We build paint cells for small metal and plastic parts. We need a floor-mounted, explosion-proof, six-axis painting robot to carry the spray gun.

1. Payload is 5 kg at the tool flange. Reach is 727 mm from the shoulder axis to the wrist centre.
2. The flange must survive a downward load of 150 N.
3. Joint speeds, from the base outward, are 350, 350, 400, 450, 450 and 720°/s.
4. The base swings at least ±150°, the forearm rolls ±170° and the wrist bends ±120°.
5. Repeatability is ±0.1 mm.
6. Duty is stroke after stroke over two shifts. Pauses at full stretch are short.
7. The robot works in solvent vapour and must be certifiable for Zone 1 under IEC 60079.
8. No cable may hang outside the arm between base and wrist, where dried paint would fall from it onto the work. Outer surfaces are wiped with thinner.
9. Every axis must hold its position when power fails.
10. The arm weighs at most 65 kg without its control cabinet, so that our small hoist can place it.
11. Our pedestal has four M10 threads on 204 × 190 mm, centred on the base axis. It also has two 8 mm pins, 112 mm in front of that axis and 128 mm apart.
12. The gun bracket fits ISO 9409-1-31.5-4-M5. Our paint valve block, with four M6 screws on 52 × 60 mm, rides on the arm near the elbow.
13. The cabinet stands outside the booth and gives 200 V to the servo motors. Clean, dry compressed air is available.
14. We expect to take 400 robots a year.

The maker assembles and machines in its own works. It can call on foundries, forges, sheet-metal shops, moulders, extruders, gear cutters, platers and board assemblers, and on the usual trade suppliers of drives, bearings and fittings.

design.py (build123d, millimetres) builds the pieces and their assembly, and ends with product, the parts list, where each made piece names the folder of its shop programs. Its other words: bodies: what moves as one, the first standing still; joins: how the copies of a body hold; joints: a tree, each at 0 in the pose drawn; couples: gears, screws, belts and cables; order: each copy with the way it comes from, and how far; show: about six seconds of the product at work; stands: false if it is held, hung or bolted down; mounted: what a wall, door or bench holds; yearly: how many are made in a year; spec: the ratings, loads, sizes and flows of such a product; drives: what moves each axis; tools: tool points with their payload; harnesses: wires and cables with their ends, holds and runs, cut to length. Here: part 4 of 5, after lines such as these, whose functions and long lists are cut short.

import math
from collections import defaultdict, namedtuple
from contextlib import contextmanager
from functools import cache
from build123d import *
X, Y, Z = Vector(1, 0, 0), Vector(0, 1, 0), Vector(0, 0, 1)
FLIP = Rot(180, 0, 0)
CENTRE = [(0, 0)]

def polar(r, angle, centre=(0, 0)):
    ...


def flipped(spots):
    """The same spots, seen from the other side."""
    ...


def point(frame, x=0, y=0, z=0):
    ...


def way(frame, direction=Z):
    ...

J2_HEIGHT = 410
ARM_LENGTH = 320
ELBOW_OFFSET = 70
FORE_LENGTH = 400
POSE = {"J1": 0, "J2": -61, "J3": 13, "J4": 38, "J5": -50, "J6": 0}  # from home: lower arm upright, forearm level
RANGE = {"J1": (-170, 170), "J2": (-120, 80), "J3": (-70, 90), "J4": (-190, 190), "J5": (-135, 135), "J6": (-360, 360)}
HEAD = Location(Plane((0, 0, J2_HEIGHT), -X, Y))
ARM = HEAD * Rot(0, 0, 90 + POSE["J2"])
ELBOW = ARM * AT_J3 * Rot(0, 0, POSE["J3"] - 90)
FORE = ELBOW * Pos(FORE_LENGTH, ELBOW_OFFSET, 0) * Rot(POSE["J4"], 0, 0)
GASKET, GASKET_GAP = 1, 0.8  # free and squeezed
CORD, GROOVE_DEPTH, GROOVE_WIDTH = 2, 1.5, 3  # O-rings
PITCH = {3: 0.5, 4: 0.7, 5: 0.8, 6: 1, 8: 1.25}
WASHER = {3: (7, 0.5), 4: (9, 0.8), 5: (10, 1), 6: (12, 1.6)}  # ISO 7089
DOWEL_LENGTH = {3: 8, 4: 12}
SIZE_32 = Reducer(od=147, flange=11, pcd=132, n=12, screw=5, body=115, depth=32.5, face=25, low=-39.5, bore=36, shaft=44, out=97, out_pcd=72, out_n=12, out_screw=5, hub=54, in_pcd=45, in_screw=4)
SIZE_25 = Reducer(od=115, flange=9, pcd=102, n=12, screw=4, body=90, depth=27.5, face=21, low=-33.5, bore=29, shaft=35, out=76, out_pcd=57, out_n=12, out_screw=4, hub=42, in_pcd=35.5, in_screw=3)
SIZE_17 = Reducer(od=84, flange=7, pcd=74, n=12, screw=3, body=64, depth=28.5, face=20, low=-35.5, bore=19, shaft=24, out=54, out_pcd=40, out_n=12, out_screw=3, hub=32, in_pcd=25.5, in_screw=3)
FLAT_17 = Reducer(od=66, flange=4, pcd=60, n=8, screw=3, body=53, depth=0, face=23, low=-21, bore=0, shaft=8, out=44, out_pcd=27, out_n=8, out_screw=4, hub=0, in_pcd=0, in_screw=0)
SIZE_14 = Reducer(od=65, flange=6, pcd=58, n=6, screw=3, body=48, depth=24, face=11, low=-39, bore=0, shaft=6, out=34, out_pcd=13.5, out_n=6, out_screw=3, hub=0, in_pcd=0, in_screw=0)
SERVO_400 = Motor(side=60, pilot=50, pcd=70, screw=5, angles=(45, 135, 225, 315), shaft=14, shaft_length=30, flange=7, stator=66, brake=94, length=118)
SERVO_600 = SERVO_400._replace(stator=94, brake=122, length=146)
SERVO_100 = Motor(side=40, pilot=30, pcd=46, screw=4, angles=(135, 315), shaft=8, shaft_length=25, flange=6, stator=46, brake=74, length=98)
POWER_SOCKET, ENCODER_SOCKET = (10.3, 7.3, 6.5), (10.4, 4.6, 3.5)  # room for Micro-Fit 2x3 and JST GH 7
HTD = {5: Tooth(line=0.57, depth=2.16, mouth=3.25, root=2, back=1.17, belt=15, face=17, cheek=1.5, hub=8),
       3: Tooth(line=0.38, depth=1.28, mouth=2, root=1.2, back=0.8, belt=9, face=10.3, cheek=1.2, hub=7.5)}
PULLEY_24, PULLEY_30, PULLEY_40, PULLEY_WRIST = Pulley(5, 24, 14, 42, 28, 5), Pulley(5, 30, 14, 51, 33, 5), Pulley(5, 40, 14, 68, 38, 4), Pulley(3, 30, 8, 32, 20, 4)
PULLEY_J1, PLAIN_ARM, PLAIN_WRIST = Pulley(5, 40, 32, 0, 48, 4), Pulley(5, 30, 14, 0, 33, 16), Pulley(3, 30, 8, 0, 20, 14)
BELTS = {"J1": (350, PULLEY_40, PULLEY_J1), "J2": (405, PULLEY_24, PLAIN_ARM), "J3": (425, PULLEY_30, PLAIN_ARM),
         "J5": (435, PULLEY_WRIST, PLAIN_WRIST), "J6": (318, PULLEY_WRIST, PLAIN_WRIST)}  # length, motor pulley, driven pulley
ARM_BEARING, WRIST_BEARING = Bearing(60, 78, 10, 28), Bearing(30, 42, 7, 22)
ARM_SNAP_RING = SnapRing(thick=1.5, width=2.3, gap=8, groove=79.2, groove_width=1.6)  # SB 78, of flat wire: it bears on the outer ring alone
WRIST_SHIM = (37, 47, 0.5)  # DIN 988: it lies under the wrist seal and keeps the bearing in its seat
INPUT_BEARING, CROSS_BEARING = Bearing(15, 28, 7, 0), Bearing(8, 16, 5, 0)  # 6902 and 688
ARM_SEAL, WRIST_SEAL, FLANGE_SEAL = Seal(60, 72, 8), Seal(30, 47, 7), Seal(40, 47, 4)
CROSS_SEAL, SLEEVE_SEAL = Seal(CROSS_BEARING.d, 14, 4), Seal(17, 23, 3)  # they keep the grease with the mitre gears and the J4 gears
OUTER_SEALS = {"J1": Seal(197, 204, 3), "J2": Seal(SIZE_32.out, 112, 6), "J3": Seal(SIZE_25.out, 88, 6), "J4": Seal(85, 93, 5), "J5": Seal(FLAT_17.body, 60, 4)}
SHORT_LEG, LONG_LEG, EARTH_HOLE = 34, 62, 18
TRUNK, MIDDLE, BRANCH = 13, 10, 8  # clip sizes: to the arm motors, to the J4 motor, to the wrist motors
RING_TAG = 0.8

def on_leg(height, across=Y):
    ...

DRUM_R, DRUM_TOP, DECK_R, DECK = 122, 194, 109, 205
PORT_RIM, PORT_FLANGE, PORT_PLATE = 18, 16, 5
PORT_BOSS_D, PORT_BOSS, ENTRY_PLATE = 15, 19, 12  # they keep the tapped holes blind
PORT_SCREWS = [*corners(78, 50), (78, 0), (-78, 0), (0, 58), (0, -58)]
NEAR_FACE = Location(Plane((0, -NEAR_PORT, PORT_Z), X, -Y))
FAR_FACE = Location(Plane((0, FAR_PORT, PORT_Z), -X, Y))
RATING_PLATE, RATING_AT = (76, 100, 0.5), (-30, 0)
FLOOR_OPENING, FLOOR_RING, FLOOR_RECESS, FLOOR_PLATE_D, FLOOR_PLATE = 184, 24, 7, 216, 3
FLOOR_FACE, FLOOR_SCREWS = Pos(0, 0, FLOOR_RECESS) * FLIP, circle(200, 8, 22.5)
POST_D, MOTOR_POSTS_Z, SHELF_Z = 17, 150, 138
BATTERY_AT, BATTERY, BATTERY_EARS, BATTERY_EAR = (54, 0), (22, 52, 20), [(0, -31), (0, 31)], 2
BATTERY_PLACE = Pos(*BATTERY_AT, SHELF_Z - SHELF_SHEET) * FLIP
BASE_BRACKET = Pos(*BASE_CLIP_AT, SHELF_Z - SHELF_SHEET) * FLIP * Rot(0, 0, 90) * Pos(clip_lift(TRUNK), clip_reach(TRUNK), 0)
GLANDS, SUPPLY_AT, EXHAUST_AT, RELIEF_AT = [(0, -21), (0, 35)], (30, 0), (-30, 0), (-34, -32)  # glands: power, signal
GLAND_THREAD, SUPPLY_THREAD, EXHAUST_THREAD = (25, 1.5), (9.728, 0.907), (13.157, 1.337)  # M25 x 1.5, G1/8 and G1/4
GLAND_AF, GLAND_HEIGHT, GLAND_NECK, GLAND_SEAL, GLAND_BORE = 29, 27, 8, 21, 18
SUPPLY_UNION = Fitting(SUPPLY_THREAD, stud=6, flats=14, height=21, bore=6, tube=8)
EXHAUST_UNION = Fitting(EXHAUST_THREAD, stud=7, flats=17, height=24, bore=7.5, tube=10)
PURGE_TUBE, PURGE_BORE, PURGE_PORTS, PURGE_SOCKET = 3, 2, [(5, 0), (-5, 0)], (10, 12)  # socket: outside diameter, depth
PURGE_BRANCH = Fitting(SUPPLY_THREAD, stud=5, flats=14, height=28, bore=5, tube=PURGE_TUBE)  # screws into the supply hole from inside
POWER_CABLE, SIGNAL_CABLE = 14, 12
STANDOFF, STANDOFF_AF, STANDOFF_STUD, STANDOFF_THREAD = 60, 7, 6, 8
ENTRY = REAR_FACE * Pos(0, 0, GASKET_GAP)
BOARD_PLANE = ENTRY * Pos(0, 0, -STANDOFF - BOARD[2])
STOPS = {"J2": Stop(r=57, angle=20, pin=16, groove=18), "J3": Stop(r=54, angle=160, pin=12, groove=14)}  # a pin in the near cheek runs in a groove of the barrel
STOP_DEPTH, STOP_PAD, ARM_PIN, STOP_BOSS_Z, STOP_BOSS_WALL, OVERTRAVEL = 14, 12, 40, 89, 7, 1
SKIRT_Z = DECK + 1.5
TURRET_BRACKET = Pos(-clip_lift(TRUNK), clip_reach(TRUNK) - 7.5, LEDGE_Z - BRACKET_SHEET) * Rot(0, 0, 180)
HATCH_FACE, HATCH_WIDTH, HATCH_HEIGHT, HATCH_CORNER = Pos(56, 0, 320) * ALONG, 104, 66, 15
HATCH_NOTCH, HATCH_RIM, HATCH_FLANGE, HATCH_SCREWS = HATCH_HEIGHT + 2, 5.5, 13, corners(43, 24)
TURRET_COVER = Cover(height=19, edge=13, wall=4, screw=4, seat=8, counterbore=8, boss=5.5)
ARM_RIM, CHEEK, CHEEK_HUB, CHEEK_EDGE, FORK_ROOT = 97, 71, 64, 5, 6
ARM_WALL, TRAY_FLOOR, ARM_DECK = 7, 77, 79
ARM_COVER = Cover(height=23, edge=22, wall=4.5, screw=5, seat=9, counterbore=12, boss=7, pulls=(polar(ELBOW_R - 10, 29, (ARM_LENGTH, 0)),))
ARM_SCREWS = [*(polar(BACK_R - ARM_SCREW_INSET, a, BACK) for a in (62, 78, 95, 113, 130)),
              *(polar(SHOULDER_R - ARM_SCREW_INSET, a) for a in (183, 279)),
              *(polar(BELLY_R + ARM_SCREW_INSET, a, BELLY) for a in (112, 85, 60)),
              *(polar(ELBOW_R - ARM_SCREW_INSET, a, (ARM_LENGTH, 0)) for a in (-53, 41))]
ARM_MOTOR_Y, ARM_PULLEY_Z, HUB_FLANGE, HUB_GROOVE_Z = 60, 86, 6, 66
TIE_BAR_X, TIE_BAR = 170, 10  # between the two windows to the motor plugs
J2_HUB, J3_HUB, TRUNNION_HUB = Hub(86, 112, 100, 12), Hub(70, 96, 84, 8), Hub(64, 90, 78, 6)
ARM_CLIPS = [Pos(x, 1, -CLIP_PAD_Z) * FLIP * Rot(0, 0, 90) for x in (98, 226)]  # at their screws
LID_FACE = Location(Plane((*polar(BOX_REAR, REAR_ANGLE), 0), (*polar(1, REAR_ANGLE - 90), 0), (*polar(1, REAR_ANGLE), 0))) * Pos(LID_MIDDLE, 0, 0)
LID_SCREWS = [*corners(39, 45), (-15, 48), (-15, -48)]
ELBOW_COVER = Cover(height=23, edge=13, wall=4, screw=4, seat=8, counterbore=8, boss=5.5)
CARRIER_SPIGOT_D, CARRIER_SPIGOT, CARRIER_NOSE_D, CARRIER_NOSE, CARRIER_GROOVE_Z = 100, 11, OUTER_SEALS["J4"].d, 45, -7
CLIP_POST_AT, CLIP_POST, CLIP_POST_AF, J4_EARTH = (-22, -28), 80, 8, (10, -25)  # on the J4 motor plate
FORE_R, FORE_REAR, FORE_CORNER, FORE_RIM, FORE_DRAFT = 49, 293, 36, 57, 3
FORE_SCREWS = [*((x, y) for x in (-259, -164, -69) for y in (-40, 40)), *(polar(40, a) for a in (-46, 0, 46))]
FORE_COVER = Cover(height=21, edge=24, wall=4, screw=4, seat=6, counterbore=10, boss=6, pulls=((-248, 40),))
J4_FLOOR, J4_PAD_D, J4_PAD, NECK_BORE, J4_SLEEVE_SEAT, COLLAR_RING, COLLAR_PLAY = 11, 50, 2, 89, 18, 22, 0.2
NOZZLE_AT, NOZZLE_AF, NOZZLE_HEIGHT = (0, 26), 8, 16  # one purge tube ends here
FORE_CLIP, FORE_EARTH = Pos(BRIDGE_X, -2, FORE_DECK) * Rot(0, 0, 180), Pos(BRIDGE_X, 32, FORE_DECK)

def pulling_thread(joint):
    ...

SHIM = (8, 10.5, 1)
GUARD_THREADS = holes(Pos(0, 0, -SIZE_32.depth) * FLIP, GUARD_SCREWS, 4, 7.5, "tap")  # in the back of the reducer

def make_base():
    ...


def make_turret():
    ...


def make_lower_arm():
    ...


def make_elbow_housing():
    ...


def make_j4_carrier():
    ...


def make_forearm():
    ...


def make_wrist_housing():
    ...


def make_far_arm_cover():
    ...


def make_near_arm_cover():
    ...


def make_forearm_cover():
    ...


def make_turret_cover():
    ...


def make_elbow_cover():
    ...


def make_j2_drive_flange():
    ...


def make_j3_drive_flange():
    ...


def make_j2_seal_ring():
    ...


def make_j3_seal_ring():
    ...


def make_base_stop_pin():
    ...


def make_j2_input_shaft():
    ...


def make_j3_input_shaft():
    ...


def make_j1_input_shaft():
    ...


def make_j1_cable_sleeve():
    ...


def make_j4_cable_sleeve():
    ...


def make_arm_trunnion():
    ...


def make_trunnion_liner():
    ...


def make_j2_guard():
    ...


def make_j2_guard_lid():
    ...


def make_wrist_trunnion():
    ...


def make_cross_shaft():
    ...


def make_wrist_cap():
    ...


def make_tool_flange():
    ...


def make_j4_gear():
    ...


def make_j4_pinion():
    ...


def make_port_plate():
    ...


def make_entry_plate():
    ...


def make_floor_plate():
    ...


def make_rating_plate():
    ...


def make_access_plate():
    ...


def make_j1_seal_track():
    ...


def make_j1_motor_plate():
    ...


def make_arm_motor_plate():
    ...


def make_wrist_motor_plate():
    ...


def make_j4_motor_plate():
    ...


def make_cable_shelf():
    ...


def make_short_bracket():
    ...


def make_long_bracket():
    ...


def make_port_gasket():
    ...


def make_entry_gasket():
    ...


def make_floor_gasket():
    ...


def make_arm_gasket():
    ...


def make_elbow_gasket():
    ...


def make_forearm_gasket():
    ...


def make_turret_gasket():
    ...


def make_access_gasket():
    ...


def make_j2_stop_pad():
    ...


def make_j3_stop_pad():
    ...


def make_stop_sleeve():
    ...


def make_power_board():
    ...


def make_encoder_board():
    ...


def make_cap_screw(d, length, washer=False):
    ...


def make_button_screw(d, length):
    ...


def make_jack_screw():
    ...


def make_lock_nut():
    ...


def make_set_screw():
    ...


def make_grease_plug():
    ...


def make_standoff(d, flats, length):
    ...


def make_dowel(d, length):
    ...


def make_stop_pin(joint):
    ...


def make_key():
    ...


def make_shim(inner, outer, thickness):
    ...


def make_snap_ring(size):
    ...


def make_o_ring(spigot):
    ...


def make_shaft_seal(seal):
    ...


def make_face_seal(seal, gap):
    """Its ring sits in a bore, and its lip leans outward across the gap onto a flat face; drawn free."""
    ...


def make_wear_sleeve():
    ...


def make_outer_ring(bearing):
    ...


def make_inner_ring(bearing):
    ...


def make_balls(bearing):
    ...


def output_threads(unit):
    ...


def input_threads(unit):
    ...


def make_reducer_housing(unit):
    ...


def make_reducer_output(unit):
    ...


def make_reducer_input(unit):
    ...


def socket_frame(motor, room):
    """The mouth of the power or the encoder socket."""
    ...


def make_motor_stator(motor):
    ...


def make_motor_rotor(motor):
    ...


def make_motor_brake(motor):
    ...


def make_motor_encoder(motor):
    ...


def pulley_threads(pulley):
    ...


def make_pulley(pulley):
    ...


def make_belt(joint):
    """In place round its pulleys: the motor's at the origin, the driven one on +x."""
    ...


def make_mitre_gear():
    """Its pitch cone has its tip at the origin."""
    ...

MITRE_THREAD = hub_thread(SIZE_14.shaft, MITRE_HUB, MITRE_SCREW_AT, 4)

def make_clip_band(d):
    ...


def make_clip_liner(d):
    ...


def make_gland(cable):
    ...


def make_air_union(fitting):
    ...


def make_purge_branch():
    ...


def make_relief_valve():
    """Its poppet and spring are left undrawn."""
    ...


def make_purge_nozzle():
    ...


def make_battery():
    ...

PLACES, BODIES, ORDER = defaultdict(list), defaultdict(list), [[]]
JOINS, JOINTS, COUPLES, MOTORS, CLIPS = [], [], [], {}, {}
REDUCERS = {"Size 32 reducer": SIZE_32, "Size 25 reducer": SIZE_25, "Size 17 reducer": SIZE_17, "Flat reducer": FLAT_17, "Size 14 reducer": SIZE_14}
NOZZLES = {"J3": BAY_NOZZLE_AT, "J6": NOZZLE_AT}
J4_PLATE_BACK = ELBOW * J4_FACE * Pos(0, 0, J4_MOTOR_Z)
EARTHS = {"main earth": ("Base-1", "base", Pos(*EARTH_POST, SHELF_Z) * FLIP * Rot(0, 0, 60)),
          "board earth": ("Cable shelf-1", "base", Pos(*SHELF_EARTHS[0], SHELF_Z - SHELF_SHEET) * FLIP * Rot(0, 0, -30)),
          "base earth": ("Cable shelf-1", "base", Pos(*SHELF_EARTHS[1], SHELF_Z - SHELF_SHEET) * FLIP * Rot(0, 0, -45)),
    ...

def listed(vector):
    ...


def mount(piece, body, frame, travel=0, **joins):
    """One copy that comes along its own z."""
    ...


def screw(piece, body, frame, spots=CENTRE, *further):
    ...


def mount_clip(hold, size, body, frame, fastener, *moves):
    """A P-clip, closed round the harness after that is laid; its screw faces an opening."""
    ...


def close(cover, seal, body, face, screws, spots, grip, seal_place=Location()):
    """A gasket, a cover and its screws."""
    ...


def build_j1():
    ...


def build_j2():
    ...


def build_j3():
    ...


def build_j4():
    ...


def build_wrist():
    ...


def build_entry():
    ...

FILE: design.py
def clamp_harnesses():
    for _, body, frame in EARTHS.values():
        screw("Washer screw M5x8" if body in ("turret", "elbow") else "Washer screw M5x10", body, frame * Pos(0, 0, RING_TAG), CENTRE, way(frame) * 120)
    post_end = J4_PLATE_BACK * Pos(*CLIP_POST_AT, -CLIP_POST) * FLIP * Rot(0, 0, 90)
    mount_clip("base", TRUNK, "base", BASE_BRACKET * on_leg(LONG_LEG), "Washer screw M5x8", Y * 15, Y * 100)
    mount_clip("turret", TRUNK, "turret", TURRET_BRACKET * on_leg(SHORT_LEG, -Y), "Washer screw M5x8", X * 100)
    for hold, size, frame in zip(("shoulder", "arm"), (TRUNK, MIDDLE), ARM_CLIPS):
        mount_clip(hold, size, "lower arm", ARM * frame, "Washer screw M5x10", way(ARM * frame) * 25)
    mount_clip("elbow", MIDDLE, "elbow", post_end, "Washer screw M5x8", way(post_end) * 10, way(ELBOW * LID_FACE) * 60)
    mount_clip("forearm", BRANCH, "forearm", FORE * FORE_CLIP, "Washer screw M5x10", way(FORE) * 25)


def build_covers():
    close("Turret cover", "Turret gasket", "turret", HATCH_FACE, "Cover screw M4x16", HATCH_SCREWS, TURRET_COVER.seat)
    close("Far arm cover", "Arm gasket", "lower arm", ARM * Pos(0, 0, ARM_RIM), "Cover screw M5x20", ARM_SCREWS, ARM_COVER.seat)
    close("Near arm cover", "Arm gasket", "lower arm", ARM * FLIP * Pos(0, 0, ARM_RIM), "Cover screw M5x20", flipped(ARM_SCREWS), ARM_COVER.seat, FLIP)
    close("Elbow cover", "Elbow gasket", "elbow", ELBOW * LID_FACE, "Cover screw M4x16", LID_SCREWS, ELBOW_COVER.seat)
    for side in (FORE, FORE * FLIP):
        close("Forearm cover", "Forearm gasket", "forearm", side * Pos(0, 0, FORE_RIM), "Cover screw M4x14", FORE_SCREWS, FORE_COVER.seat)
    close("Floor plate", "Floor gasket", "base", FLOOR_FACE, "Button screw M5x12", FLOOR_SCREWS, FLOOR_PLATE)
    for face in (FAR_FACE, NEAR_FACE):
        port = close("Port plate", "Port gasket", "base", face, "Button screw M6x16", PORT_SCREWS, PORT_PLATE)
    mount("Rating plate", "base", NEAR_FACE * Pos(*RATING_AT, GASKET_GAP + PORT_PLATE), 20, glue=port)


build_j1()
build_j2()
build_j3()
build_j4()
build_wrist()
BOARDS_FITTED, ENTRY_FITTED = build_entry()
clamp_harnesses()
build_covers()


# ---- Wiring
# The controller stands in its own cabinet outside the booth; it fuses all three rails, its stop button cuts the first two, and its purge monitor all three and the data lines.
#   200 V three-phase, one servo amplifier an axis: J1 and J3 2.8 A, J2 4.2 A, J4 to J6 0.9 A, up to 3.5 times that at peak.
#     Screened power cable, power board, AWG20 or AWG24 wires to each motor. No low voltage shares that cable or board.
#   24 V, 0.3 A a brake, from one relay and release switch an axis: signal cable, a surge suppressor and a socket on the encoder board, two wires to each motor's power plug.
#   24 V, 0.2 A, for the encoders: signal cable, fuse and an isolating 5 V converter on the encoder board.
#     Supply, data and battery reach each encoder as three pairs inside one earthed screen, through plugs that carry nothing else.
#     The 3.6 V battery on the shelf keeps their turn counts; a new one goes into the spare socket before the old one is pulled.
# Earth: the lug on the foot, and the power cable's core straight to a screw in the base; a bond across each of J1 to J4, and a wire to each motor frame.
#   The screens of both machine cables end all round in their glands, and the encoders' screens on the encoder board's earth and the motors' frames.
# Purge air comes in at 1 bar by one union, runs up two tubes to the arm's belt bay and to the forearm, and flows back past the motors to the other union: about 40 l/min.
#   Pressure and flow switches stand in the exhaust unit outside. If its hose is blocked, the relief valve keeps the body under 0.15 bar.
MOTOR_AMPS = {"J1": 2.8, "J2": 4.2, "J3": 2.8, "J4": 0.9, "J5": 0.9, "J6": 0.9}
BRAKE_AMPS, ENCODER_AMPS, REGULATOR_AMPS, DATA_AMPS = 0.3, 0.12, 0.2, 0.02
BODY_BAR = 0.15
ARM_AXES, WRIST_AXES = ("J2", "J3"), ("J4", "J5", "J6")
POWER_INLET = [f"{joint}_{phase}" for joint in RANGE for phase in "UVW"]
BRAKE_SOCKETS = {joint: f"J{k}" for k, joint in enumerate(RANGE, 11)}
SIGNAL_INLET = [net for rail, line, common, braked in (("+24V", "PS", "SG", ("J1", *ARM_AXES)), ("GND", "NS", "0V", WRIST_AXES))
                for net in (rail, *(f"{joint}_{line}" for joint in RANGE), common, *(f"{joint}_BK" for joint in braked), "0V")]
ENCODER_CABLE = {"kind": "3x2x0.08 screened twisted-pair PTFE robot cable", "d": 3.2}
ENCODER_CORES = [("red", ENCODER_AMPS), ("black", ENCODER_AMPS), ("blue", DATA_AMPS), ("white", DATA_AMPS), ("orange", 0.001), ("brown", 0.001), ("grey", 0)]  # the last is the screen's sleeved drain wire
BOND = "AWG18 green-yellow PTFE flex"
# Under the near arm cover the wrist harness plugs into the arm harness, and each purge tube has a push-in union
PARTINGS = {"wrist power": ((165, 14, -85), X, "Micro-Fit 2x9", "Wrist harness"), "wrist encoder": ((165, 14, -98), X, "DF11 22", "Wrist harness"),
            "wrist air": ((165, 14, -108), X, "fitting", "Wrist harness"), "bay air": ((182, 103, -45), Z, "fitting", "Bay tube")}


def motor_nets(joint):
    return [f"{joint}_U", f"{joint}_V", f"{joint}_W", "PE"]


def brake_nets(joint):
    return [f"{joint}_BK", "0V"]


def encoder_nets(joint):
    return ["PG5V", "PG0V", f"{joint}_PS", f"{joint}_NS", "VBAT", "PG0V", "PE"]


def pins(end, count, block=0):
    return [f"{end}.{block * count + pin}" for pin in range(1, count + 1)]


def braided(*via):
    return {"via": list(via), "cover": "braid"}


def at(frame, *spot):
    return listed(point(frame, *spot))


def harness(name, after=ENTRY_FITTED):
    return {"name": name, "after": after, "ends": {}, "holds": {}, "runs": [], "wires": [], "cables": []}


def board_plugs(loom, joint):
    """Adds an axis's plugs at the boards, and gives the pins of its motor, brake and encoder nets."""
    for kind, board, ref in (("power", "Power", joint), ("brake", "Encoder", BRAKE_SOCKETS[joint]), ("encoder", "Encoder", joint)):
        loom["ends"][f"{joint} {kind} out"] = {"board": f"{board} board-1", "ref": ref, "keyed": "axis number on a sleeve"}
    return pins(f"{joint} power out", 4) + pins(f"{joint} brake out", 2) + pins(f"{joint} encoder out", 7)


def motor_plugs(loom, joint):
    """The same at the motor, whose power plug also takes the brake."""
    motor, frame, _, brake, encoder, _ = MOTORS[joint]
    for kind, on, plug, room in (("power", brake, "Micro-Fit 2x3", POWER_SOCKET), ("encoder", encoder, "JST GH 7", ENCODER_SOCKET)):
        mouth = frame * socket_frame(motor, room)
        loom["ends"][f"{joint} {kind}"] = {"on": on, "by": plug, "at": at(mouth), "out": listed(way(mouth)), "row": listed(way(mouth, X)), "keyed": "axis number on a sleeve"}
    return pins(f"{joint} power", 6) + pins(f"{joint} encoder", 7)


def parting_end(loom, name):
    spot, onward, by, outer = PARTINGS[name]
    side, other = (1, "Arm harness") if loom["name"] == outer else (-1, outer)
    loom["ends"][name] = {"by": by, "body": "lower arm", "at": at(ARM, *spot), "out": listed(way(ARM, side * onward)), "row": listed(way(ARM, Y)), "mates": f"{other}.{name}"}
    return name


def parting_plugs(loom, joint):
    """The same where the harnesses part."""
    power, encoder, k = parting_end(loom, "wrist power"), parting_end(loom, "wrist encoder"), WRIST_AXES.index(joint)
    return pins(power, 6, k) + pins(encoder, 7, k)


def wire_axes(loom, joints, start, finish):
    for joint in joints:
        gauge = "AWG24" if joint in WRIST_AXES else "AWG20"
        sizes = [*((f"{gauge} {colour}", MOTOR_AMPS[joint]) for colour in ("red", "white", "blue")), (f"{gauge} green-yellow", 0), ("AWG26 orange", BRAKE_AMPS), ("AWG26 black", BRAKE_AMPS)]
        links, cable = list(zip(start(loom, joint), finish(loom, joint))), {**ENCODER_CABLE, "cores": []}
        for net, (first, second), (size, amps) in zip(motor_nets(joint) + brake_nets(joint), links, sizes):
            loom["wires"].append([net, first, second, f"{size} PTFE flex", amps])
        for net, (first, second), (colour, amps) in zip(encoder_nets(joint), links[len(sizes):], ENCODER_CORES):
            (cable["from"], first_pin), (cable["to"], second_pin) = first.split("."), second.split(".")
            cable["cores"].append([net, first_pin, second_pin, colour, amps])
        loom["cables"].append(cable)


def earth_tag(loom, name, **words):
    copy, _, frame = EARTHS[name]
    loom["ends"][name] = {"on": copy, "by": "ring M5", "at": at(frame), "out": listed(way(frame, X)), "row": listed(way(frame)), **words}
    return f"{name}.1"


def bond(loom, *links):
    tags = [earth_tag(loom, f"{link} earth") for link in links]
    loom["wires"] += [["PE", first, second, BOND, 0] for first, second in zip(tags, tags[1:])]


def nozzle_end(loom, joint):
    """The tube is pushed in on the bench, and its free end threaded back to its union."""
    motor, copy = MOTORS[joint][1], f"Purge nozzle-{list(NOZZLES).index(joint) + 1}"
    loom["ends"]["nozzle"] = {"on": copy, "by": "fitting", "at": at(motor, *NOZZLES[joint], -NOZZLE_HEIGHT), "out": listed(-way(motor)), "after": copy}
    return "nozzle"


def tube(loom, start, finish):
    loom["cables"].append({"kind": f"PU hose {PURGE_TUBE}x{PURGE_BORE}", "d": PURGE_TUBE, "from": start, "to": finish})


def clipped(loom, *names):
    """The clips are closed with the axes at home, so that the loose wires twist alike each way."""
    for name in names:
        liner, loop = CLIPS[name]
        loom["holds"][name] = {"by": liner, "at": at(loop), "along": listed(way(loop)), "after": liner}


def breakout(loom, name, frame, spot, along):
    loom["holds"][name] = {"at": at(frame, *spot), "along": listed(way(frame, along).normalized())}


def arm_harness():
    loom = harness("Arm harness")
    wire_axes(loom, ARM_AXES, board_plugs, motor_plugs)
    wire_axes(loom, WRIST_AXES, board_plugs, parting_plugs)
    bond(loom, "base", "turret", "shoulder")
    for name, port in zip(("bay air", "wrist air"), PURGE_PORTS):
        loom["ends"][f"{name} supply"] = {"on": "Purge branch-1", "by": "fitting", "at": at(ENTRY * Pos(SUPPLY_AT), *port, -PURGE_BRANCH.height), "out": listed(-way(ENTRY)), "after": "Purge branch-1"}
        tube(loom, f"{name} supply", parting_end(loom, name))
        loom["runs"].append([f"{name} supply", 114, at(BOARD_PLANE * Pos(SUPPLY_AT), *port), "boards"])
    clipped(loom, "base", "turret", "shoulder")
    breakout(loom, "boards", Location(), (34, 44, 98), (-2, 1, 0))
    breakout(loom, "arm motors", CLIPS["shoulder"][1], (0, 0, 22), Z)
    loom["holds"]["tie bar"] = {"tie": "Lower arm-1", "at": at(ARM, TIE_BAR_X, ARM_MOTOR_Y, -TRAY_FLOOR - 6), "along": listed(way(ARM, Y))}
    loom["runs"] += [*([f"{joint} power out", length, "boards"] for joint, length in zip(ARM_AXES + WRIST_AXES, (105, 92, 82, 75, 72))),
                     *([f"{joint} encoder out", length, "boards"] for joint, length in zip(ARM_AXES + WRIST_AXES, (104, 92, 82, 75, 70))),
                     *([f"{joint} brake out", length, [78, 42, 143], [66, 46, 116], "boards"] for joint, length in zip(ARM_AXES + WRIST_AXES, (146, 136, 126, 116, 106))),
                     ["base earth", 102, "boards"],
                     ["boards", 50, "base"],
                     braided("base", 380, [4, 55, 42], [2, 30, 26], [0, 3, 46], [0, 0, SHELF_Z], [0, 0, 270], "turret"),
                     ["turret", 58, "turret earth"],
                     braided("turret", 238, at(HEAD, 0, -52, -20), at(HEAD, 0, -22, -31), at(HEAD, 0, -3, -62), at(ARM, 14, 0, -98), at(ARM, 55, 6, -104), "shoulder"),
                     ["shoulder", 22, "arm motors"],
                     ["arm motors", 39, "wrist power"],
                     ["arm motors", 42, "wrist encoder"],
                     ["arm motors", 50, "wrist air"],
                     ["arm motors", 68, "shoulder earth"],
                     ["arm motors", 78, "tie bar"],
                     ["tie bar", 85, at(ARM, 155, 92, -68), "J2 power"],
                     ["tie bar", 75, at(ARM, 156, 88, -70), "J2 encoder"],
                     ["tie bar", 126, at(ARM, 215, 92, -55), "J3 power"],
                     ["tie bar", 118, at(ARM, 216, 88, -58), "J3 encoder"],
                     ["tie bar", 72, at(ARM, 182, 85, -84), at(ARM, 184, 99, -70), "bay air"]]
    return loom


def wrist_harness():
    loom = harness("Wrist harness")
    wire_axes(loom, WRIST_AXES, parting_plugs, motor_plugs)
    bond(loom, "arm", "elbow", "forearm")
    tube(loom, parting_end(loom, "wrist air"), nozzle_end(loom, "J6"))
    clipped(loom, "arm", "elbow", "forearm")
    breakout(loom, "plugs", CLIPS["arm"][1], (0, 0, -16), Z)
    breakout(loom, "wrist motors", FORE, (-195, 34, 22), (3, 0, -2))
    loom["runs"] = [["wrist power", 39, "plugs"],
                    ["wrist encoder", 42, "plugs"],
                    ["wrist air", 50, "plugs"],
                    ["arm earth", 58, "plugs"],
                    ["plugs", 16, "arm"],
                    braided("arm", 224, at(ARM, 265, 0, -103), at(ARM, 306, 0, -97), at(ELBOW, -3, 0, -60), at(ELBOW, -14, 12, -22), "elbow"),
                    ["elbow", 47, "J4 power"],
                    ["elbow", 45, "J4 encoder"],
                    ["elbow", 125, "elbow earth"],
                    braided("elbow", 340, at(ELBOW, 10, 66, -9), at(ELBOW, 55, ELBOW_OFFSET), at(FORE, -251), at(FORE, -228, -12, 3), at(FORE, -216, -33, 24), at(FORE, -219, -20, 47), "forearm"),
                    ["forearm", 42, "forearm earth"],
                    ["forearm", 60, "wrist motors"],
                    ["wrist motors", 72, "J5 power"],
                    ["wrist motors", 95, "J5 encoder"],
                    ["wrist motors", 78, "J6 power"],
                    ["wrist motors", 88, "J6 encoder"],
                    ["wrist motors", 115, "nozzle"]]
    return loom


def bay_tube():
    loom = harness("Bay tube")
    tube(loom, parting_end(loom, "bay air"), nozzle_end(loom, "J3"))
    loom["runs"] = [["bay air", 112, "nozzle"]]
    return loom


def j1_leads():
    loom = harness("J1 motor leads")
    wire_axes(loom, ["J1"], board_plugs, motor_plugs)
    breakout(loom, "boards", Location(), (45, -45, 75), (-2, 0, -1))
    breakout(loom, "motor", Location(), (-15, -45, 55), (-2, 1, 0))
    loom["runs"] = [["J1 power out", 52, "boards", 66, "motor", 52, "J1 power"], ["J1 encoder out", 76, "boards"], ["J1 brake out", 112, [78, -42, 135], "boards"], ["motor", 54, "J1 encoder"]]
    return loom


def board_bond():
    loom = harness("Board bond")
    loom["ends"]["board"] = {"board": "Power board-1", "ref": "J8"}
    loom["wires"] = [["PE", f"board.{pin}", earth_tag(loom, "board earth"), BOND, 0] for pin in (1, 2)]
    loom["runs"] = [["board", 92, [55, -42, 105], "board earth"]]
    return loom


def screen_bond():
    loom = harness("Screen bond")
    loom["ends"]["board"] = {"board": "Encoder board-1", "ref": "J10"}
    loom["wires"] = [["PE", "board.1", earth_tag(loom, "screen earth"), BOND, 0]]
    loom["runs"] = [["board", 88, [78, 38, 132], [62, 38, 123], "screen earth"]]
    return loom


def battery_lead():
    loom = harness("Battery lead")
    loom["ends"] = {"battery": {"on": "Battery-1", "by": "lead", "at": at(BATTERY_PLACE, BATTERY[0] / 2, 0, BATTERY[2] / 2), "out": [1, 0, 0], "row": [0, 1, 0]},
                    "board": {"board": "Encoder board-1", "ref": "J8"}}
    loom["wires"] = [["BAT1", "battery.1", "board.1", "AWG26 red", 0.001], ["PG0V", "battery.2", "board.2", "AWG26 black", 0.001]]
    loom["runs"] = [{"via": ["battery", 58, "board"], "cover": "blue sleeve"}]
    return loom


def machine_cable(name, board, gland, kind, d, end, cores):
    """A cable from the controller through its gland; cores: (net, amps)."""
    loom, outside = harness(f"{name} cable", BOARDS_FITTED), ENTRY * Pos(*gland, ENTRY_PLATE)
    loom["ends"] = {"controller": {"by": "open", "at": at(outside, 0, 0, GLAND_HEIGHT + 20), "out": listed(-way(ENTRY))}, "inlet": {"board": board, "ref": "J7", "fitted_in_place": True}}
    loom["holds"]["gland"] = {"by": f"{name} gland-1", "at": at(outside, 0, 0, GLAND_SEAL), "along": listed(way(ENTRY))}
    loom["cables"] = [{"kind": kind, "d": d, "from": "controller", "to": end,
                       "cores": [[net, str(pin), str(pin), "green-yellow" if net == "PE" else "black", amps] for pin, (net, amps) in enumerate(cores, 1)]}]
    return loom


def power_cable():
    phases = [(net, MOTOR_AMPS[net[:2]]) for net in POWER_INLET]
    loom = machine_cable("Power", "Power board-1", GLANDS[0], "19x0.75 screened cable 600 V", POWER_CABLE, "jacket", [*phases, ("PE", 0)])
    loom["ends"]["jacket"] = {"by": "strip", "at": at(ENTRY, *GLANDS[0]), "along": listed(-way(ENTRY))}
    loom["wires"] = [[net, f"jacket.{pin}", f"inlet.{pin}", "0.75 mm2 black 600 V", amps] for pin, (net, amps) in enumerate(phases, 1)]
    loom["wires"].append(["PE", f"jacket.{len(phases) + 1}", earth_tag(loom, "main earth", after=ENTRY_FITTED), "0.75 mm2 green-yellow 600 V", 0])
    loom["holds"]["standoff"] = {"tie": "Standoff-7", "at": at(ENTRY, -52.5, -9, -STANDOFF / 2), "along": listed(way(ENTRY))}
    loom["runs"] = [["controller", 26, "gland", 33, "jacket", 39, "inlet"], ["jacket", 78, "standoff", 150, "main earth"]]
    return loom


def signal_cable():
    amps = {"+24V": REGULATOR_AMPS, "GND": REGULATOR_AMPS, "0V": len(RANGE) * BRAKE_AMPS / SIGNAL_INLET.count("0V"), **{f"{joint}_BK": BRAKE_AMPS for joint in RANGE}}
    loom = machine_cable("Signal", "Encoder board-1", GLANDS[1], "24x0.34 screened twisted-pair cable", SIGNAL_CABLE, "inlet", [(net, amps.get(net, DATA_AMPS)) for net in SIGNAL_INLET])
    loom["runs"] = [["controller", 26, "gland", 77, "inlet"]]
    return loom


HARNESSES = [arm_harness(), wrist_harness(), bay_tube(), j1_leads(), board_bond(), screen_bond(), battery_lead(), power_cable(), signal_cable()]


# ---- At work: three level strokes round a curved panel, from its top edge to its underside
STROKES = [(520, 820, -62), (430, 580, 5), (470, 340, 22)]  # reach and height of the wrist centre, pitch of the gun
STROKE_STOPS = (-260, -130, 0, 130, 260)


def aim(across, reach, height, pitch):
    """The joint moves that bring the wrist centre to a point of a stroke, with the gun square to the stroke and its fan upright."""
    out, up, fore = math.hypot(reach, across), height - J2_HEIGHT, math.hypot(FORE_LENGTH, ELBOW_OFFSET)
    swing = math.degrees(math.atan2(across, reach))
    lower = math.degrees(math.atan2(up, out) + math.acos((ARM_LENGTH**2 + out**2 + up**2 - fore**2) / (2 * ARM_LENGTH * math.hypot(out, up))))
    x, y = polar(ARM_LENGTH, lower)
    upper = math.degrees(math.atan2(up - y, out - x) - math.atan2(ELBOW_OFFSET, FORE_LENGTH))
    gun = (Rot(0, 0, swing) * HEAD * Rot(0, 0, upper)).inverse() * HEAD * Rot(0, 0, pitch)
    roll = math.degrees(math.atan(way(gun, X).Z / way(gun, X).Y))
    jet = way(Rot(-roll, 0, 0) * gun, X)
    bend = math.degrees(math.atan2(jet.Y, jet.X))
    fan = way(Rot(0, 0, -bend) * Rot(-roll, 0, 0) * gun, Y)
    angles = (swing, lower - 90, upper - lower + 90, roll, bend, math.degrees(math.atan2(fan.Z, fan.Y)))
    return {joint: round(angle - POSE[joint], 1) for joint, angle in zip(POSE, angles)}


def painting():
    steps = []
    for k, stroke in enumerate(STROKES):
        first, *stops = STROKE_STOPS[:: (-1) ** k]
        steps.append({"move": aim(first, *stroke), "seconds": 0.6 if k else 1})
        steps += [{"move": aim(across, *stroke), "seconds": 0.25, "steady": True} for across in stops]
    return [*steps, {"move": dict.fromkeys(POSE, 0), "seconds": 1}]


# ---- Parts list
CAST, ALUMINIUM, SOFT_ALUMINIUM = "aluminium A356", "aluminium 6061-T6", "aluminium 5052-H32"  # castings are heat-treated to T6 and resin-sealed
STEEL, GEAR_STEEL, MILD_STEEL, STAINLESS = "steel C45", "case-hardening steel 16MnCr5", "mild steel S235", "stainless steel 304"

TOUGH_STEEL, URETHANE = "alloy steel 42CrMo4", "TPU"  # as sold, about 30 HRC; 95 Shore A
HARD_STAINLESS = "stainless steel 420"
ACETAL, FKM, BLUE = "acetal (POM)", "rubber FKM", "#0a50aa paint"
# Rated torque is the motor's through gearing of 70% efficiency, or the reducer's if that is less; the controller limits the peak.
RATINGS = {"J1": (71, 250, 350), "J2": (135, 304, 350), "J3": (63, 137, 400), "J4": (16, 34, 450), "J5": (15, 29, 450), "J6": (7, 23, 720)}  # rated, peak, speed


def copies(piece, shape):
    return [place * shape for place in PLACES[piece]]


def made(folder, material, finish):
    return {"folder": folder, "material": material, "finish": finish}


def bought(name, material, finish, grams, **words):
    return {"bought": name, "material": material, "finish": finish, "grams": grams, **words}


def tapped(pattern):
    return [{"male": False, "d": pattern.d, "pitch": PITCH[pattern.d], "from": listed(spot), "to": listed(spot - pattern.out * pattern.depth)} for spot in pattern.spots]


def stud(d, pitch, length):
    return [{"male": True, "d": d, "pitch": pitch, "from": [0, 0, 0], "to": [0, 0, -length]}]


def reducer_pieces(name, kind, *grams):
    unit = REDUCERS[name]
    threads = (tapped(GUARD_THREADS) if unit == SIZE_32 else [], tapped(output_threads(unit)), tapped(input_threads(unit)) if unit.bore else [])
    return {f"{name} {part}": bought(f"strain wave reducer, {kind}", "alloy steel", "grey steel", mass, threads=thread) for part, mass, thread in zip(("housing", "output", "input"), grams, threads)}


def motor_pieces(name, rating, *grams):
    finishes = {"stator": "black paint", "rotor": "steel", "brake": "aluminium", "encoder": "black plastic"}
    return {f"{name} {part}": bought(f"AC servo motor {rating}, 6000 rpm, with 24 V brake and absolute encoder", "steel", finishes[part], mass) for part, mass in zip(finishes, grams)}


def bearing_pieces(name, size, *grams):
    return {f"{name} {part}": bought(f"thin section ball bearing {size}", "bearing steel", "ground steel", mass) for part, mass in zip(("outer ring", "inner ring", "balls"), grams)}


def clip_pieces(d, band, liner):
    name = f"cushioned P-clip for {d} mm, steel band 12 x 0.8, M5"
    return {f"Clip {d} band": bought(name, "zinc steel", "zinc steel", band), f"Clip {d} liner": bought(name, "rubber", "black rubber", liner)}


def pulley_piece(pulley, grams):
    name = f"timing pulley HTD {pulley.pitch}M, {pulley.teeth} teeth, {HTD[pulley.pitch].belt} mm belt, bore {pulley.bore}" + ", keyway" * (pulley.bore == PULLEY_30.bore) + ", no flanges" * (not pulley.flange)
    return bought(name, "aluminium 6061", "aluminium", grams, threads=[thread for pattern in pulley_threads(pulley) for thread in tapped(pattern)])


def belt_piece(joint, grams):
    length, pitch = BELTS[joint][0], BELTS[joint][1].pitch
    return bought(f"timing belt round-tooth {pitch} mm, {HTD[pitch].belt} wide, endless, {length} long, {length // pitch} teeth", "rubber", "black rubber", grams, flexible=True)


def stop_pin_piece(joint, grams):
    return bought(f"hardened pull dowel pin {STOPS[joint].pin} m6 x {ARM_PIN} with internal thread, steel, ISO 8735", "bearing steel", "ground steel", grams, threads=tapped(pulling_thread(joint)))


def outer_seal_piece(joint, grams):
    return bought("thin-section lip seal {} x {} x {}, fkm".format(*OUTER_SEALS[joint]) + ", axial lip" * (joint == "J1"), FKM, "black rubber", grams)


def fitting_piece(name, fitting, grams):
    return bought(name, "brass", "nickel", grams, threads=stud(*fitting.thread, fitting.stud))


def washer_screw_piece(d, length, grams):
    return bought(f"socket cap screw M{d} x {length} with captive washer", "steel", "zinc steel", grams, threads=stud(d, PITCH[d], length - WASHER[d][1]))


if __name__ == "__main__":
    assembly = Compound(children=[
        *copies("Base", make_base()),  # Base
        *copies("Turret", make_turret()),  # Turret
        *copies("Turret cover", make_turret_cover()),  # Turret cover
        *copies("Lower arm", make_lower_arm()),  # Lower arm
        *copies("Far arm cover", make_far_arm_cover()),  # Far arm cover
        *copies("Near arm cover", make_near_arm_cover()),  # Near arm cover
        *copies("Elbow housing", make_elbow_housing()),  # Elbow housing
        *copies("Elbow cover", make_elbow_cover()),  # Elbow cover
        *copies("J4 carrier", make_j4_carrier()),  # J4 carrier
        *copies("Forearm", make_forearm()),  # Forearm
        *copies("Forearm cover", make_forearm_cover()),  # Forearm cover
        *copies("Wrist housing", make_wrist_housing()),  # Wrist housing
        *copies("Wrist cap", make_wrist_cap()),  # Wrist cap
        *copies("Tool flange", make_tool_flange()),  # Tool flange
        *copies("J2 drive flange", make_j2_drive_flange()),  # J2 drive flange
        *copies("J3 drive flange", make_j3_drive_flange()),  # J3 drive flange
        *copies("J2 seal ring", make_j2_seal_ring()),  # J2 seal ring
        *copies("J3 seal ring", make_j3_seal_ring()),  # J3 seal ring
        *copies("J1 input shaft", make_j1_input_shaft()),  # J1 input shaft
        *copies("J2 input shaft", make_j2_input_shaft()),  # J2 input shaft
        *copies("J3 input shaft", make_j3_input_shaft()),  # J3 input shaft
        *copies("Cross shaft", make_cross_shaft()),  # Cross shaft
        *copies("Arm trunnion", make_arm_trunnion()),  # Arm trunnion
        *copies("Wrist trunnion", make_wrist_trunnion()),  # Wrist trunnion
        *copies("J4 gear", make_j4_gear()),  # J4 gear
        *copies("J4 pinion", make_j4_pinion()),  # J4 pinion
        *copies("J1 cable sleeve", make_j1_cable_sleeve()),  # J1 cable sleeve
        *copies("J4 cable sleeve", make_j4_cable_sleeve()),  # J4 cable sleeve
        *copies("Trunnion liner", make_trunnion_liner()),  # Trunnion liner
        *copies("J2 guard", make_j2_guard()),  # J2 guard
        *copies("J2 guard lid", make_j2_guard_lid()),  # J2 guard lid
        *copies("Entry plate", make_entry_plate()),  # Entry plate
        *copies("Port plate", make_port_plate()),  # Port plate
        *copies("Floor plate", make_floor_plate()),  # Floor plate
        *copies("Rating plate", make_rating_plate()),  # Rating plate
        *copies("Access plate", make_access_plate()),  # Access plate
        *copies("J1 seal track", make_j1_seal_track()),  # J1 seal track
        *copies("J1 motor plate", make_j1_motor_plate()),  # J1 motor plate
        *copies("Arm motor plate", make_arm_motor_plate()),  # Arm motor plate
        *copies("J4 motor plate", make_j4_motor_plate()),  # J4 motor plate
        *copies("Wrist motor plate", make_wrist_motor_plate()),  # Wrist motor plate
        *copies("Cable shelf", make_cable_shelf()),  # Cable shelf
        *copies("Short bracket", make_short_bracket()),  # Short bracket
        *copies("Long bracket", make_long_bracket()),  # Long bracket
        *copies("Port gasket", make_port_gasket()),  # Port gasket
        *copies("Entry gasket", make_entry_gasket()),  # Entry gasket
        *copies("Floor gasket", make_floor_gasket()),  # Floor gasket
        *copies("Arm gasket", make_arm_gasket()),  # Arm gasket
        *copies("Elbow gasket", make_elbow_gasket()),  # Elbow gasket
        *copies("Forearm gasket", make_forearm_gasket()),  # Forearm gasket
        *copies("Turret gasket", make_turret_gasket()),  # Turret gasket
        *copies("Access gasket", make_access_gasket()),  # Access gasket
        *copies("J2 stop pad", make_j2_stop_pad()),  # J2 stop pad
        *copies("J3 stop pad", make_j3_stop_pad()),  # J3 stop pad
        *copies("Base stop pin", make_base_stop_pin()),  # Base stop pin
        *copies("Stop sleeve", make_stop_sleeve()),  # Stop sleeve
        *copies("Power board", make_power_board()),  # Power board
        *copies("Encoder board", make_encoder_board()),  # Encoder board
        *copies("Size 32 reducer housing", make_reducer_housing(SIZE_32)),  # Size 32 reducer housing
        *copies("Size 32 reducer output", make_reducer_output(SIZE_32)),  # Size 32 reducer output
        *copies("Size 32 reducer input", make_reducer_input(SIZE_32)),  # Size 32 reducer input
        *copies("Size 25 reducer housing", make_reducer_housing(SIZE_25)),  # Size 25 reducer housing
        *copies("Size 25 reducer output", make_reducer_output(SIZE_25)),  # Size 25 reducer output
        *copies("Size 25 reducer input", make_reducer_input(SIZE_25)),  # Size 25 reducer input
        *copies("Size 17 reducer housing", make_reducer_housing(SIZE_17)),  # Size 17 reducer housing
        *copies("Size 17 reducer output", make_reducer_output(SIZE_17)),  # Size 17 reducer output
        *copies("Size 17 reducer input", make_reducer_input(SIZE_17)),  # Size 17 reducer input
        *copies("Flat reducer housing", make_reducer_housing(FLAT_17)),  # Flat reducer housing
        *copies("Flat reducer output", make_reducer_output(FLAT_17)),  # Flat reducer output
        *copies("Flat reducer input", make_reducer_input(FLAT_17)),  # Flat reducer input
        *copies("Size 14 reducer housing", make_reducer_housing(SIZE_14)),  # Size 14 reducer housing
        *copies("Size 14 reducer output", make_reducer_output(SIZE_14)),  # Size 14 reducer output
        *copies("Size 14 reducer input", make_reducer_input(SIZE_14)),  # Size 14 reducer input
        *copies("600 W motor stator", make_motor_stator(SERVO_600)),  # 600 W motor stator
        *copies("600 W motor rotor", make_motor_rotor(SERVO_600)),  # 600 W motor rotor
        *copies("600 W motor brake", make_motor_brake(SERVO_600)),  # 600 W motor brake
        *copies("600 W motor encoder", make_motor_encoder(SERVO_600)),  # 600 W motor encoder
        *copies("400 W motor stator", make_motor_stator(SERVO_400)),  # 400 W motor stator
        *copies("400 W motor rotor", make_motor_rotor(SERVO_400)),  # 400 W motor rotor
        *copies("400 W motor brake", make_motor_brake(SERVO_400)),  # 400 W motor brake
        *copies("400 W motor encoder", make_motor_encoder(SERVO_400)),  # 400 W motor encoder
        *copies("100 W motor stator", make_motor_stator(SERVO_100)),  # 100 W motor stator
        *copies("100 W motor rotor", make_motor_rotor(SERVO_100)),  # 100 W motor rotor
        *copies("100 W motor brake", make_motor_brake(SERVO_100)),  # 100 W motor brake
        *copies("100 W motor encoder", make_motor_encoder(SERVO_100)),  # 100 W motor encoder
        *copies("Pulley 24", make_pulley(PULLEY_24)),  # Pulley 24
        *copies("Pulley 30", make_pulley(PULLEY_30)),  # Pulley 30
        *copies("Pulley 40", make_pulley(PULLEY_40)),  # Pulley 40
        *copies("J1 pulley", make_pulley(PULLEY_J1)),  # J1 pulley
        *copies("Wrist pulley", make_pulley(PULLEY_WRIST)),  # Wrist pulley
        *copies("Plain arm pulley", make_pulley(PLAIN_ARM)),  # Plain arm pulley
        *copies("Plain wrist pulley", make_pulley(PLAIN_WRIST)),  # Plain wrist pulley
        *copies("J1 belt", make_belt("J1")),  # J1 belt
        *copies("J2 belt", make_belt("J2")),  # J2 belt
        *copies("J3 belt", make_belt("J3")),  # J3 belt
        *copies("J5 belt", make_belt("J5")),  # J5 belt
        *copies("J6 belt", make_belt("J6")),  # J6 belt
        *copies("Mitre gear", make_mitre_gear()),  # Mitre gear
        *copies("Arm bearing outer ring", make_outer_ring(ARM_BEARING)),  # Arm bearing outer ring
        *copies("Arm bearing inner ring", make_inner_ring(ARM_BEARING)),  # Arm bearing inner ring
        *copies("Arm bearing balls", make_balls(ARM_BEARING)),  # Arm bearing balls
        *copies("Wrist bearing outer ring", make_outer_ring(WRIST_BEARING)),  # Wrist bearing outer ring
        *copies("Wrist bearing inner ring", make_inner_ring(WRIST_BEARING)),  # Wrist bearing inner ring
        *copies("Wrist bearing balls", make_balls(WRIST_BEARING)),  # Wrist bearing balls
        *copies("Input bearing outer ring", make_outer_ring(INPUT_BEARING)),  # Input bearing outer ring
        *copies("Input bearing inner ring", make_inner_ring(INPUT_BEARING)),  # Input bearing inner ring
        *copies("Cross bearing outer ring", make_outer_ring(CROSS_BEARING)),  # Cross bearing outer ring
        *copies("Cross bearing inner ring", make_inner_ring(CROSS_BEARING)),  # Cross bearing inner ring
        *copies("Arm seal", make_shaft_seal(ARM_SEAL)),  # Arm seal
        *copies("Wrist seal", make_shaft_seal(WRIST_SEAL)),  # Wrist seal
        *copies("Flange seal", make_shaft_seal(FLANGE_SEAL)),  # Flange seal
        *copies("Cross seal", make_shaft_seal(CROSS_SEAL)),  # Cross seal
        *copies("Sleeve seal", make_shaft_seal(SLEEVE_SEAL)),  # Sleeve seal
        *copies("J1 seal", make_face_seal(OUTER_SEALS["J1"], SKIRT_Z - DECK)),  # J1 seal
        *copies("J2 seal", make_shaft_seal(OUTER_SEALS["J2"])),  # J2 seal
        *copies("J3 seal", make_shaft_seal(OUTER_SEALS["J3"])),  # J3 seal
        *copies("J4 seal", make_shaft_seal(OUTER_SEALS["J4"])),  # J4 seal
        *copies("J5 seal", make_shaft_seal(OUTER_SEALS["J5"])),  # J5 seal
        *copies("J4 wear sleeve", make_wear_sleeve()),  # J4 wear sleeve
        *copies("O-ring 145", make_o_ring(SIZE_32.od + 1)),  # O-ring 145
        *copies("O-ring 113", make_o_ring(SIZE_25.od + 1)),  # O-ring 113
        *copies("O-ring 97", make_o_ring(CARRIER_SPIGOT_D)),  # O-ring 97
        *copies("O-ring 83", make_o_ring(J2_HUB.spigot)),  # O-ring 83
        *copies("O-ring 67", make_o_ring(J3_HUB.spigot)),  # O-ring 67
        *copies("O-ring 61", make_o_ring(TRUNNION_HUB.spigot)),  # O-ring 61
        *copies("O-ring 50", make_o_ring(FLAT_17.body)),  # O-ring 50
        *copies("O-ring 22", make_o_ring(COLLAR_RING + 2 * GROOVE_DEPTH)),  # O-ring 22
        *copies("Clip 13 band", make_clip_band(TRUNK)),  # Clip 13 band
        *copies("Clip 13 liner", make_clip_liner(TRUNK)),  # Clip 13 liner
        *copies("Clip 10 band", make_clip_band(MIDDLE)),  # Clip 10 band
        *copies("Clip 10 liner", make_clip_liner(MIDDLE)),  # Clip 10 liner
        *copies("Clip 8 band", make_clip_band(BRANCH)),  # Clip 8 band
        *copies("Clip 8 liner", make_clip_liner(BRANCH)),  # Clip 8 liner
        *copies("Power gland", make_gland(POWER_CABLE)),  # Power gland
        *copies("Signal gland", make_gland(SIGNAL_CABLE)),  # Signal gland
        *copies("Supply union", make_air_union(SUPPLY_UNION)),  # Supply union
        *copies("Air union", make_air_union(EXHAUST_UNION)),  # Air union
        *copies("Purge branch", make_purge_branch()),  # Purge branch
        *copies("Relief valve", make_relief_valve()),  # Relief valve
        *copies("Purge nozzle", make_purge_nozzle()),  # Purge nozzle
        *copies("Battery", make_battery()),  # Battery
        *copies("Standoff", make_standoff(4, STANDOFF_AF, STANDOFF)),  # Standoff
        *copies("Clip post", make_standoff(5, CLIP_POST_AF, CLIP_POST)),  # Clip post
        *copies("Grease plug", make_grease_plug()),  # Grease plug
        *copies("Outlet plug", make_grease_plug()),  # Outlet plug
        *copies("Key", make_key()),  # Key
        *copies("Shim", make_shim(*SHIM)),  # Shim
        *copies("Wrist shim", make_shim(*WRIST_SHIM)),  # Wrist shim
        *copies("Arm snap ring", make_snap_ring(ARM_SNAP_RING)),  # Arm snap ring
        *copies("Dowel 3", make_dowel(3, DOWEL_LENGTH[3])),  # Dowel 3
        *copies("Dowel 4", make_dowel(4, DOWEL_LENGTH[4])),  # Dowel 4
        *copies("J2 stop pin", make_stop_pin("J2")),  # J2 stop pin
        *copies("J3 stop pin", make_stop_pin("J3")),  # J3 stop pin
        *copies("Screw M3x8", make_cap_screw(3, 8)),  # Screw M3x8
        *copies("Screw M3x10", make_cap_screw(3, 10)),  # Screw M3x10
        *copies("Screw M3x12", make_cap_screw(3, 12)),  # Screw M3x12
        *copies("Screw M3x16", make_cap_screw(3, 16)),  # Screw M3x16
        *copies("Screw M3x20", make_cap_screw(3, 20)),  # Screw M3x20
        *copies("Screw M4x6", make_cap_screw(4, 6)),  # Screw M4x6
        *copies("Screw M4x8", make_cap_screw(4, 8)),  # Screw M4x8
        *copies("Screw M4x10", make_cap_screw(4, 10)),  # Screw M4x10
        *copies("Screw M4x12", make_cap_screw(4, 12)),  # Screw M4x12
        *copies("Screw M4x14", make_cap_screw(4, 14)),  # Screw M4x14
        *copies("Screw M4x16", make_cap_screw(4, 16)),  # Screw M4x16
        *copies("Screw M5x12", make_cap_screw(5, 12)),  # Screw M5x12
        *copies("Screw M5x14", make_cap_screw(5, 14)),  # Screw M5x14
        *copies("Screw M5x16", make_cap_screw(5, 16)),  # Screw M5x16
        *copies("Screw M5x20", make_cap_screw(5, 20)),  # Screw M5x20
        *copies("Cover screw M4x14", make_cap_screw(4, 14)),  # Cover screw M4x14
        *copies("Cover screw M4x16", make_cap_screw(4, 16)),  # Cover screw M4x16
        *copies("Cover screw M5x14", make_cap_screw(5, 14)),  # Cover screw M5x14
        *copies("Cover screw M5x20", make_cap_screw(5, 20)),  # Cover screw M5x20
        *copies("Washer screw M3x16", make_cap_screw(3, 16, washer=True)),  # Washer screw M3x16
        *copies("Washer screw M4x14", make_cap_screw(4, 14, washer=True)),  # Washer screw M4x14
        *copies("Washer screw M4x25", make_cap_screw(4, 25, washer=True)),  # Washer screw M4x25
        *copies("Washer screw M5x8", make_cap_screw(5, 8, washer=True)),  # Washer screw M5x8
        *copies("Washer screw M5x10", make_cap_screw(5, 10, washer=True)),  # Washer screw M5x10
        *copies("Washer screw M5x14", make_cap_screw(5, 14, washer=True)),  # Washer screw M5x14
        *copies("Washer screw M5x20", make_cap_screw(5, 20, washer=True)),  # Washer screw M5x20
        *copies("Washer screw M5x30", make_cap_screw(5, 30, washer=True)),  # Washer screw M5x30
        *copies("Earth screw", make_cap_screw(6, 16, washer=True)),  # Earth screw
        *copies("Button screw M4x10", make_button_screw(4, 10)),  # Button screw M4x10
        *copies("Button screw M5x12", make_button_screw(5, 12)),  # Button screw M5x12
        *copies("Button screw M6x16", make_button_screw(6, 16)),  # Button screw M6x16
        *copies("Button screw M6x20", make_button_screw(6, 20)),  # Button screw M6x20
        *copies("Jack screw", make_jack_screw()),  # Jack screw
        *copies("Lock nut", make_lock_nut()),  # Lock nut
        *copies("Set screw", make_set_screw()),  # Set screw
    ])

product = {
    "name": "Six-axis painting robot",
    "yearly": 400,
    "pieces": {
        "Base": made("base", CAST, BLUE),
        "Turret": made("turret", CAST, BLUE),
        "Turret cover": made("turret_cover", CAST, BLUE),
        "Lower arm": made("lower_arm", CAST, BLUE),
        "Far arm cover": made("far_arm_cover", CAST, BLUE),
        "Near arm cover": made("near_arm_cover", CAST, BLUE),
        "Elbow housing": made("elbow_housing", CAST, BLUE),
        "Elbow cover": made("elbow_cover", CAST, BLUE),
        "J4 carrier": made("j4_carrier", CAST, BLUE),
        "Forearm": made("forearm", CAST, BLUE),
        "Forearm cover": made("forearm_cover", CAST, BLUE),
        "Wrist housing": made("wrist_housing", CAST, BLUE),
        "Wrist cap": made("wrist_cap", ALUMINIUM, BLUE),
        "Tool flange": made("tool_flange", STEEL, "brass"),  # yellow zinc plate
        "J2 drive flange": made("j2_drive_flange", STEEL, "blackened steel"),
        "J3 drive flange": made("j3_drive_flange", STEEL, "blackened steel"),
        "J2 seal ring": made("j2_seal_ring", ALUMINIUM, BLUE),
        "J3 seal ring": made("j3_seal_ring", ALUMINIUM, BLUE),
        "J1 input shaft": made("j1_input_shaft", STEEL, "blackened steel"),
        "J2 input shaft": made("j2_input_shaft", STEEL, "blackened steel"),
        "J3 input shaft": made("j3_input_shaft", STEEL, "blackened steel"),
        "Cross shaft": made("cross_shaft", STEEL, "blackened steel"),
        "Arm trunnion": made("arm_trunnion", STEEL, "blackened steel"),
        "Wrist trunnion": made("wrist_trunnion", STEEL, "blackened steel"),
        "J4 gear": made("j4_gear", GEAR_STEEL, "steel"),
        "J4 pinion": made("j4_pinion", GEAR_STEEL, "steel"),
        "J1 cable sleeve": made("j1_cable_sleeve", ACETAL, "white plastic"),
        "J4 cable sleeve": made("j4_cable_sleeve", ACETAL, "white plastic"),
        "Trunnion liner": made("trunnion_liner", ACETAL, "white plastic"),
        "J2 guard": made("j2_guard", ALUMINIUM, "aluminium"),
        "J2 guard lid": made("j2_guard_lid", ALUMINIUM, "aluminium"),
        "Entry plate": made("entry_plate", ALUMINIUM, "aluminium"),
        "Port plate": made("port_plate", STAINLESS, "stainless steel"),
        "Floor plate": made("floor_plate", STAINLESS, "stainless steel"),
        "Rating plate": made("rating_plate", SOFT_ALUMINIUM, "anodised aluminium"),
        "Access plate": made("access_plate", SOFT_ALUMINIUM, BLUE),
        "J1 seal track": made("j1_seal_track", HARD_STAINLESS, "stainless steel"),
        "J1 motor plate": made("j1_motor_plate", MILD_STEEL, "zinc steel"),
        "Arm motor plate": made("arm_motor_plate", ALUMINIUM, "aluminium"),
        "J4 motor plate": made("j4_motor_plate", MILD_STEEL, "zinc steel"),
        "Wrist motor plate": made("wrist_motor_plate", MILD_STEEL, "zinc steel"),
        "Cable shelf": made("cable_shelf", MILD_STEEL, "zinc steel"),
        "Short bracket": made("short_bracket", MILD_STEEL, "zinc steel"),
        "Long bracket": made("long_bracket", MILD_STEEL, "zinc steel"),
        "Port gasket": made("port_gasket", FKM, "black rubber"),
        "Entry gasket": made("entry_gasket", FKM, "black rubber"),
        "Floor gasket": made("floor_gasket", FKM, "black rubber"),
        "Arm gasket": made("arm_gasket", FKM, "black rubber"),
        "Elbow gasket": made("elbow_gasket", FKM, "black rubber"),
        "Forearm gasket": made("forearm_gasket", FKM, "black rubber"),
        "Turret gasket": made("turret_gasket", FKM, "black rubber"),
        "Access gasket": made("access_gasket", FKM, "black rubber"),
        "J2 stop pad": made("j2_stop_pad", URETHANE, "black rubber"),
        "J3 stop pad": made("j3_stop_pad", URETHANE, "black rubber"),
        "Base stop pin": made("base_stop_pin", TOUGH_STEEL, "blackened steel"),
        "Stop sleeve": made("stop_sleeve", URETHANE, "black rubber"),
        "Power board": made("power_board", "FR4", "green plastic"),
        "Encoder board": made("encoder_board", "FR4", "green plastic"),
        **reducer_pieces("Size 32 reducer", "size 32, high-torque series, hollow shaft 36, raised output, tapped back, 80 to 1, 153 N m", 3060, 900, 400),
        **reducer_pieces("Size 25 reducer", "size 25, hollow shaft 29, raised output, 80 to 1, 63 N m", 1450, 430, 200),
        **reducer_pieces("Size 17 reducer", "size 17, hollow shaft 19, raised output, 50 to 1, 16 N m", 680, 200, 120),
        **reducer_pieces("Flat reducer", "flat unit 17 with input shaft and output pilot, 80 to 1, 15 N m", 175, 180, 15),
        **reducer_pieces("Size 14 reducer", "unit 14 with input shaft, 50 to 1, 7 N m", 390, 60, 10),
        **motor_pieces("600 W motor", "200 V 600 W, 1.91 N m", 1150, 450, 450, 150),
        **motor_pieces("400 W motor", "200 V 400 W, 1.27 N m", 780, 320, 450, 150),
        **motor_pieces("100 W motor", "200 V 100 W, 0.32 N m, oil-sealed shaft", 320, 100, 210, 70),
        "Pulley 24": pulley_piece(PULLEY_24, 59),
        "Pulley 30": pulley_piece(PULLEY_30, 92),
        "Pulley 40": pulley_piece(PULLEY_40, 170),
        "J1 pulley": pulley_piece(PULLEY_J1, 130),
        "Wrist pulley": pulley_piece(PULLEY_WRIST, 24),
        "Plain arm pulley": pulley_piece(PLAIN_ARM, 88),
        "Plain wrist pulley": pulley_piece(PLAIN_WRIST, 22),
        "J1 belt": belt_piece("J1", 18),
        "J2 belt": belt_piece("J2", 21),
        "J3 belt": belt_piece("J3", 22),
        "J5 belt": belt_piece("J5", 9),
        "J6 belt": belt_piece("J6", 6),
        "Mitre gear": bought("mitre gear, module 1, 20 teeth, bore 6, hardened", "steel C45", "blackened steel", 19, threads=tapped(MITRE_THREAD)),
        **bearing_pieces("Arm bearing", "6812, 60 x 78 x 10, 11.4 kN", 48.6, 42.7, 11.9),
        **bearing_pieces("Wrist bearing", "6806, 30 x 42 x 7, 2.9 kN", 12, 10.2, 2.8),
        **bearing_pieces("Input bearing", "6902-2RS, 15 x 28 x 7, sealed and greased for life, 4.3 kN", 11, 6),
        **bearing_pieces("Cross bearing", "688-2RS, 8 x 16 x 5, sealed and greased for life, 1.25 kN", 2.6, 1.4),
        "Arm seal": bought("rotary shaft seal 60 x 72 x 8, type A, fkm", FKM, "black rubber", 22),
        "Wrist seal": bought("rotary shaft seal 30 x 47 x 7, type A, fkm", FKM, "black rubber", 15.8),
        "Flange seal": bought("rotary shaft seal 40 x 47 x 4, type A, fkm", FKM, "black rubber", 4),
        "Cross seal": bought("rotary shaft seal 8 x 14 x 4, type A, fkm", FKM, "black rubber", 1),
        "Sleeve seal": bought("thin-section lip seal 17 x 23 x 3, fkm", FKM, "black rubber", 1.3),
        "J1 seal": outer_seal_piece("J1", 14),
        "J2 seal": outer_seal_piece("J2", 22),
        "J3 seal": outer_seal_piece("J3", 15),
        "J4 seal": outer_seal_piece("J4", 9),
        "J5 seal": outer_seal_piece("J5", 5),
        "J4 wear sleeve": bought("thin-wall shaft wear sleeve for an 85 mm shaft, 10 wide, hard stainless, plunge-ground, its fitting flange torn off", "stainless steel", "ground steel", 6),
        "O-ring 145": {"bought": "ORING 145x2", "material": FKM},
        "O-ring 113": {"bought": "ORING 113x2", "material": FKM},
        "O-ring 97": {"bought": "ORING 97x2", "material": FKM},
        "O-ring 83": {"bought": "ORING 83x2", "material": FKM},
        "O-ring 67": {"bought": "ORING 67x2", "material": FKM},
        "O-ring 61": {"bought": "ORING 61x2", "material": FKM},
        "O-ring 50": {"bought": "ORING 50x2", "material": FKM},
        "O-ring 22": {"bought": "ORING 22x2", "material": FKM},
        **clip_pieces(TRUNK, 6.2, 1.4),
        **clip_pieces(MIDDLE, 5.4, 1.1),
        **clip_pieces(BRANCH, 4.9, 0.9),
        "Power gland": bought(f"brass EMC cable gland M25 x 1.5, Ex e, IP68, with screen contact and O-ring, for a cable of {POWER_CABLE} mm", "brass", "nickel", 60, threads=stud(*GLAND_THREAD, GLAND_NECK)),
        "Signal gland": bought(f"brass EMC cable gland M25 x 1.5, Ex e, IP68, with screen contact and O-ring, for a cable of {SIGNAL_CABLE} mm", "brass", "nickel", 60, threads=stud(*GLAND_THREAD, GLAND_NECK)),
        "Supply union": fitting_piece("push-in fitting G1/8 with sealing ring, for 8 mm tube, 10 bar", SUPPLY_UNION, 16),
        "Air union": fitting_piece("push-in fitting G1/4 with sealing ring, for 10 mm tube, 10 bar", EXHAUST_UNION, 24),
        "Purge branch": fitting_piece("swivel push-in Y branch, male G1/8 with sealing ring, for two 3 mm tubes, 10 bar", PURGE_BRANCH, 30),
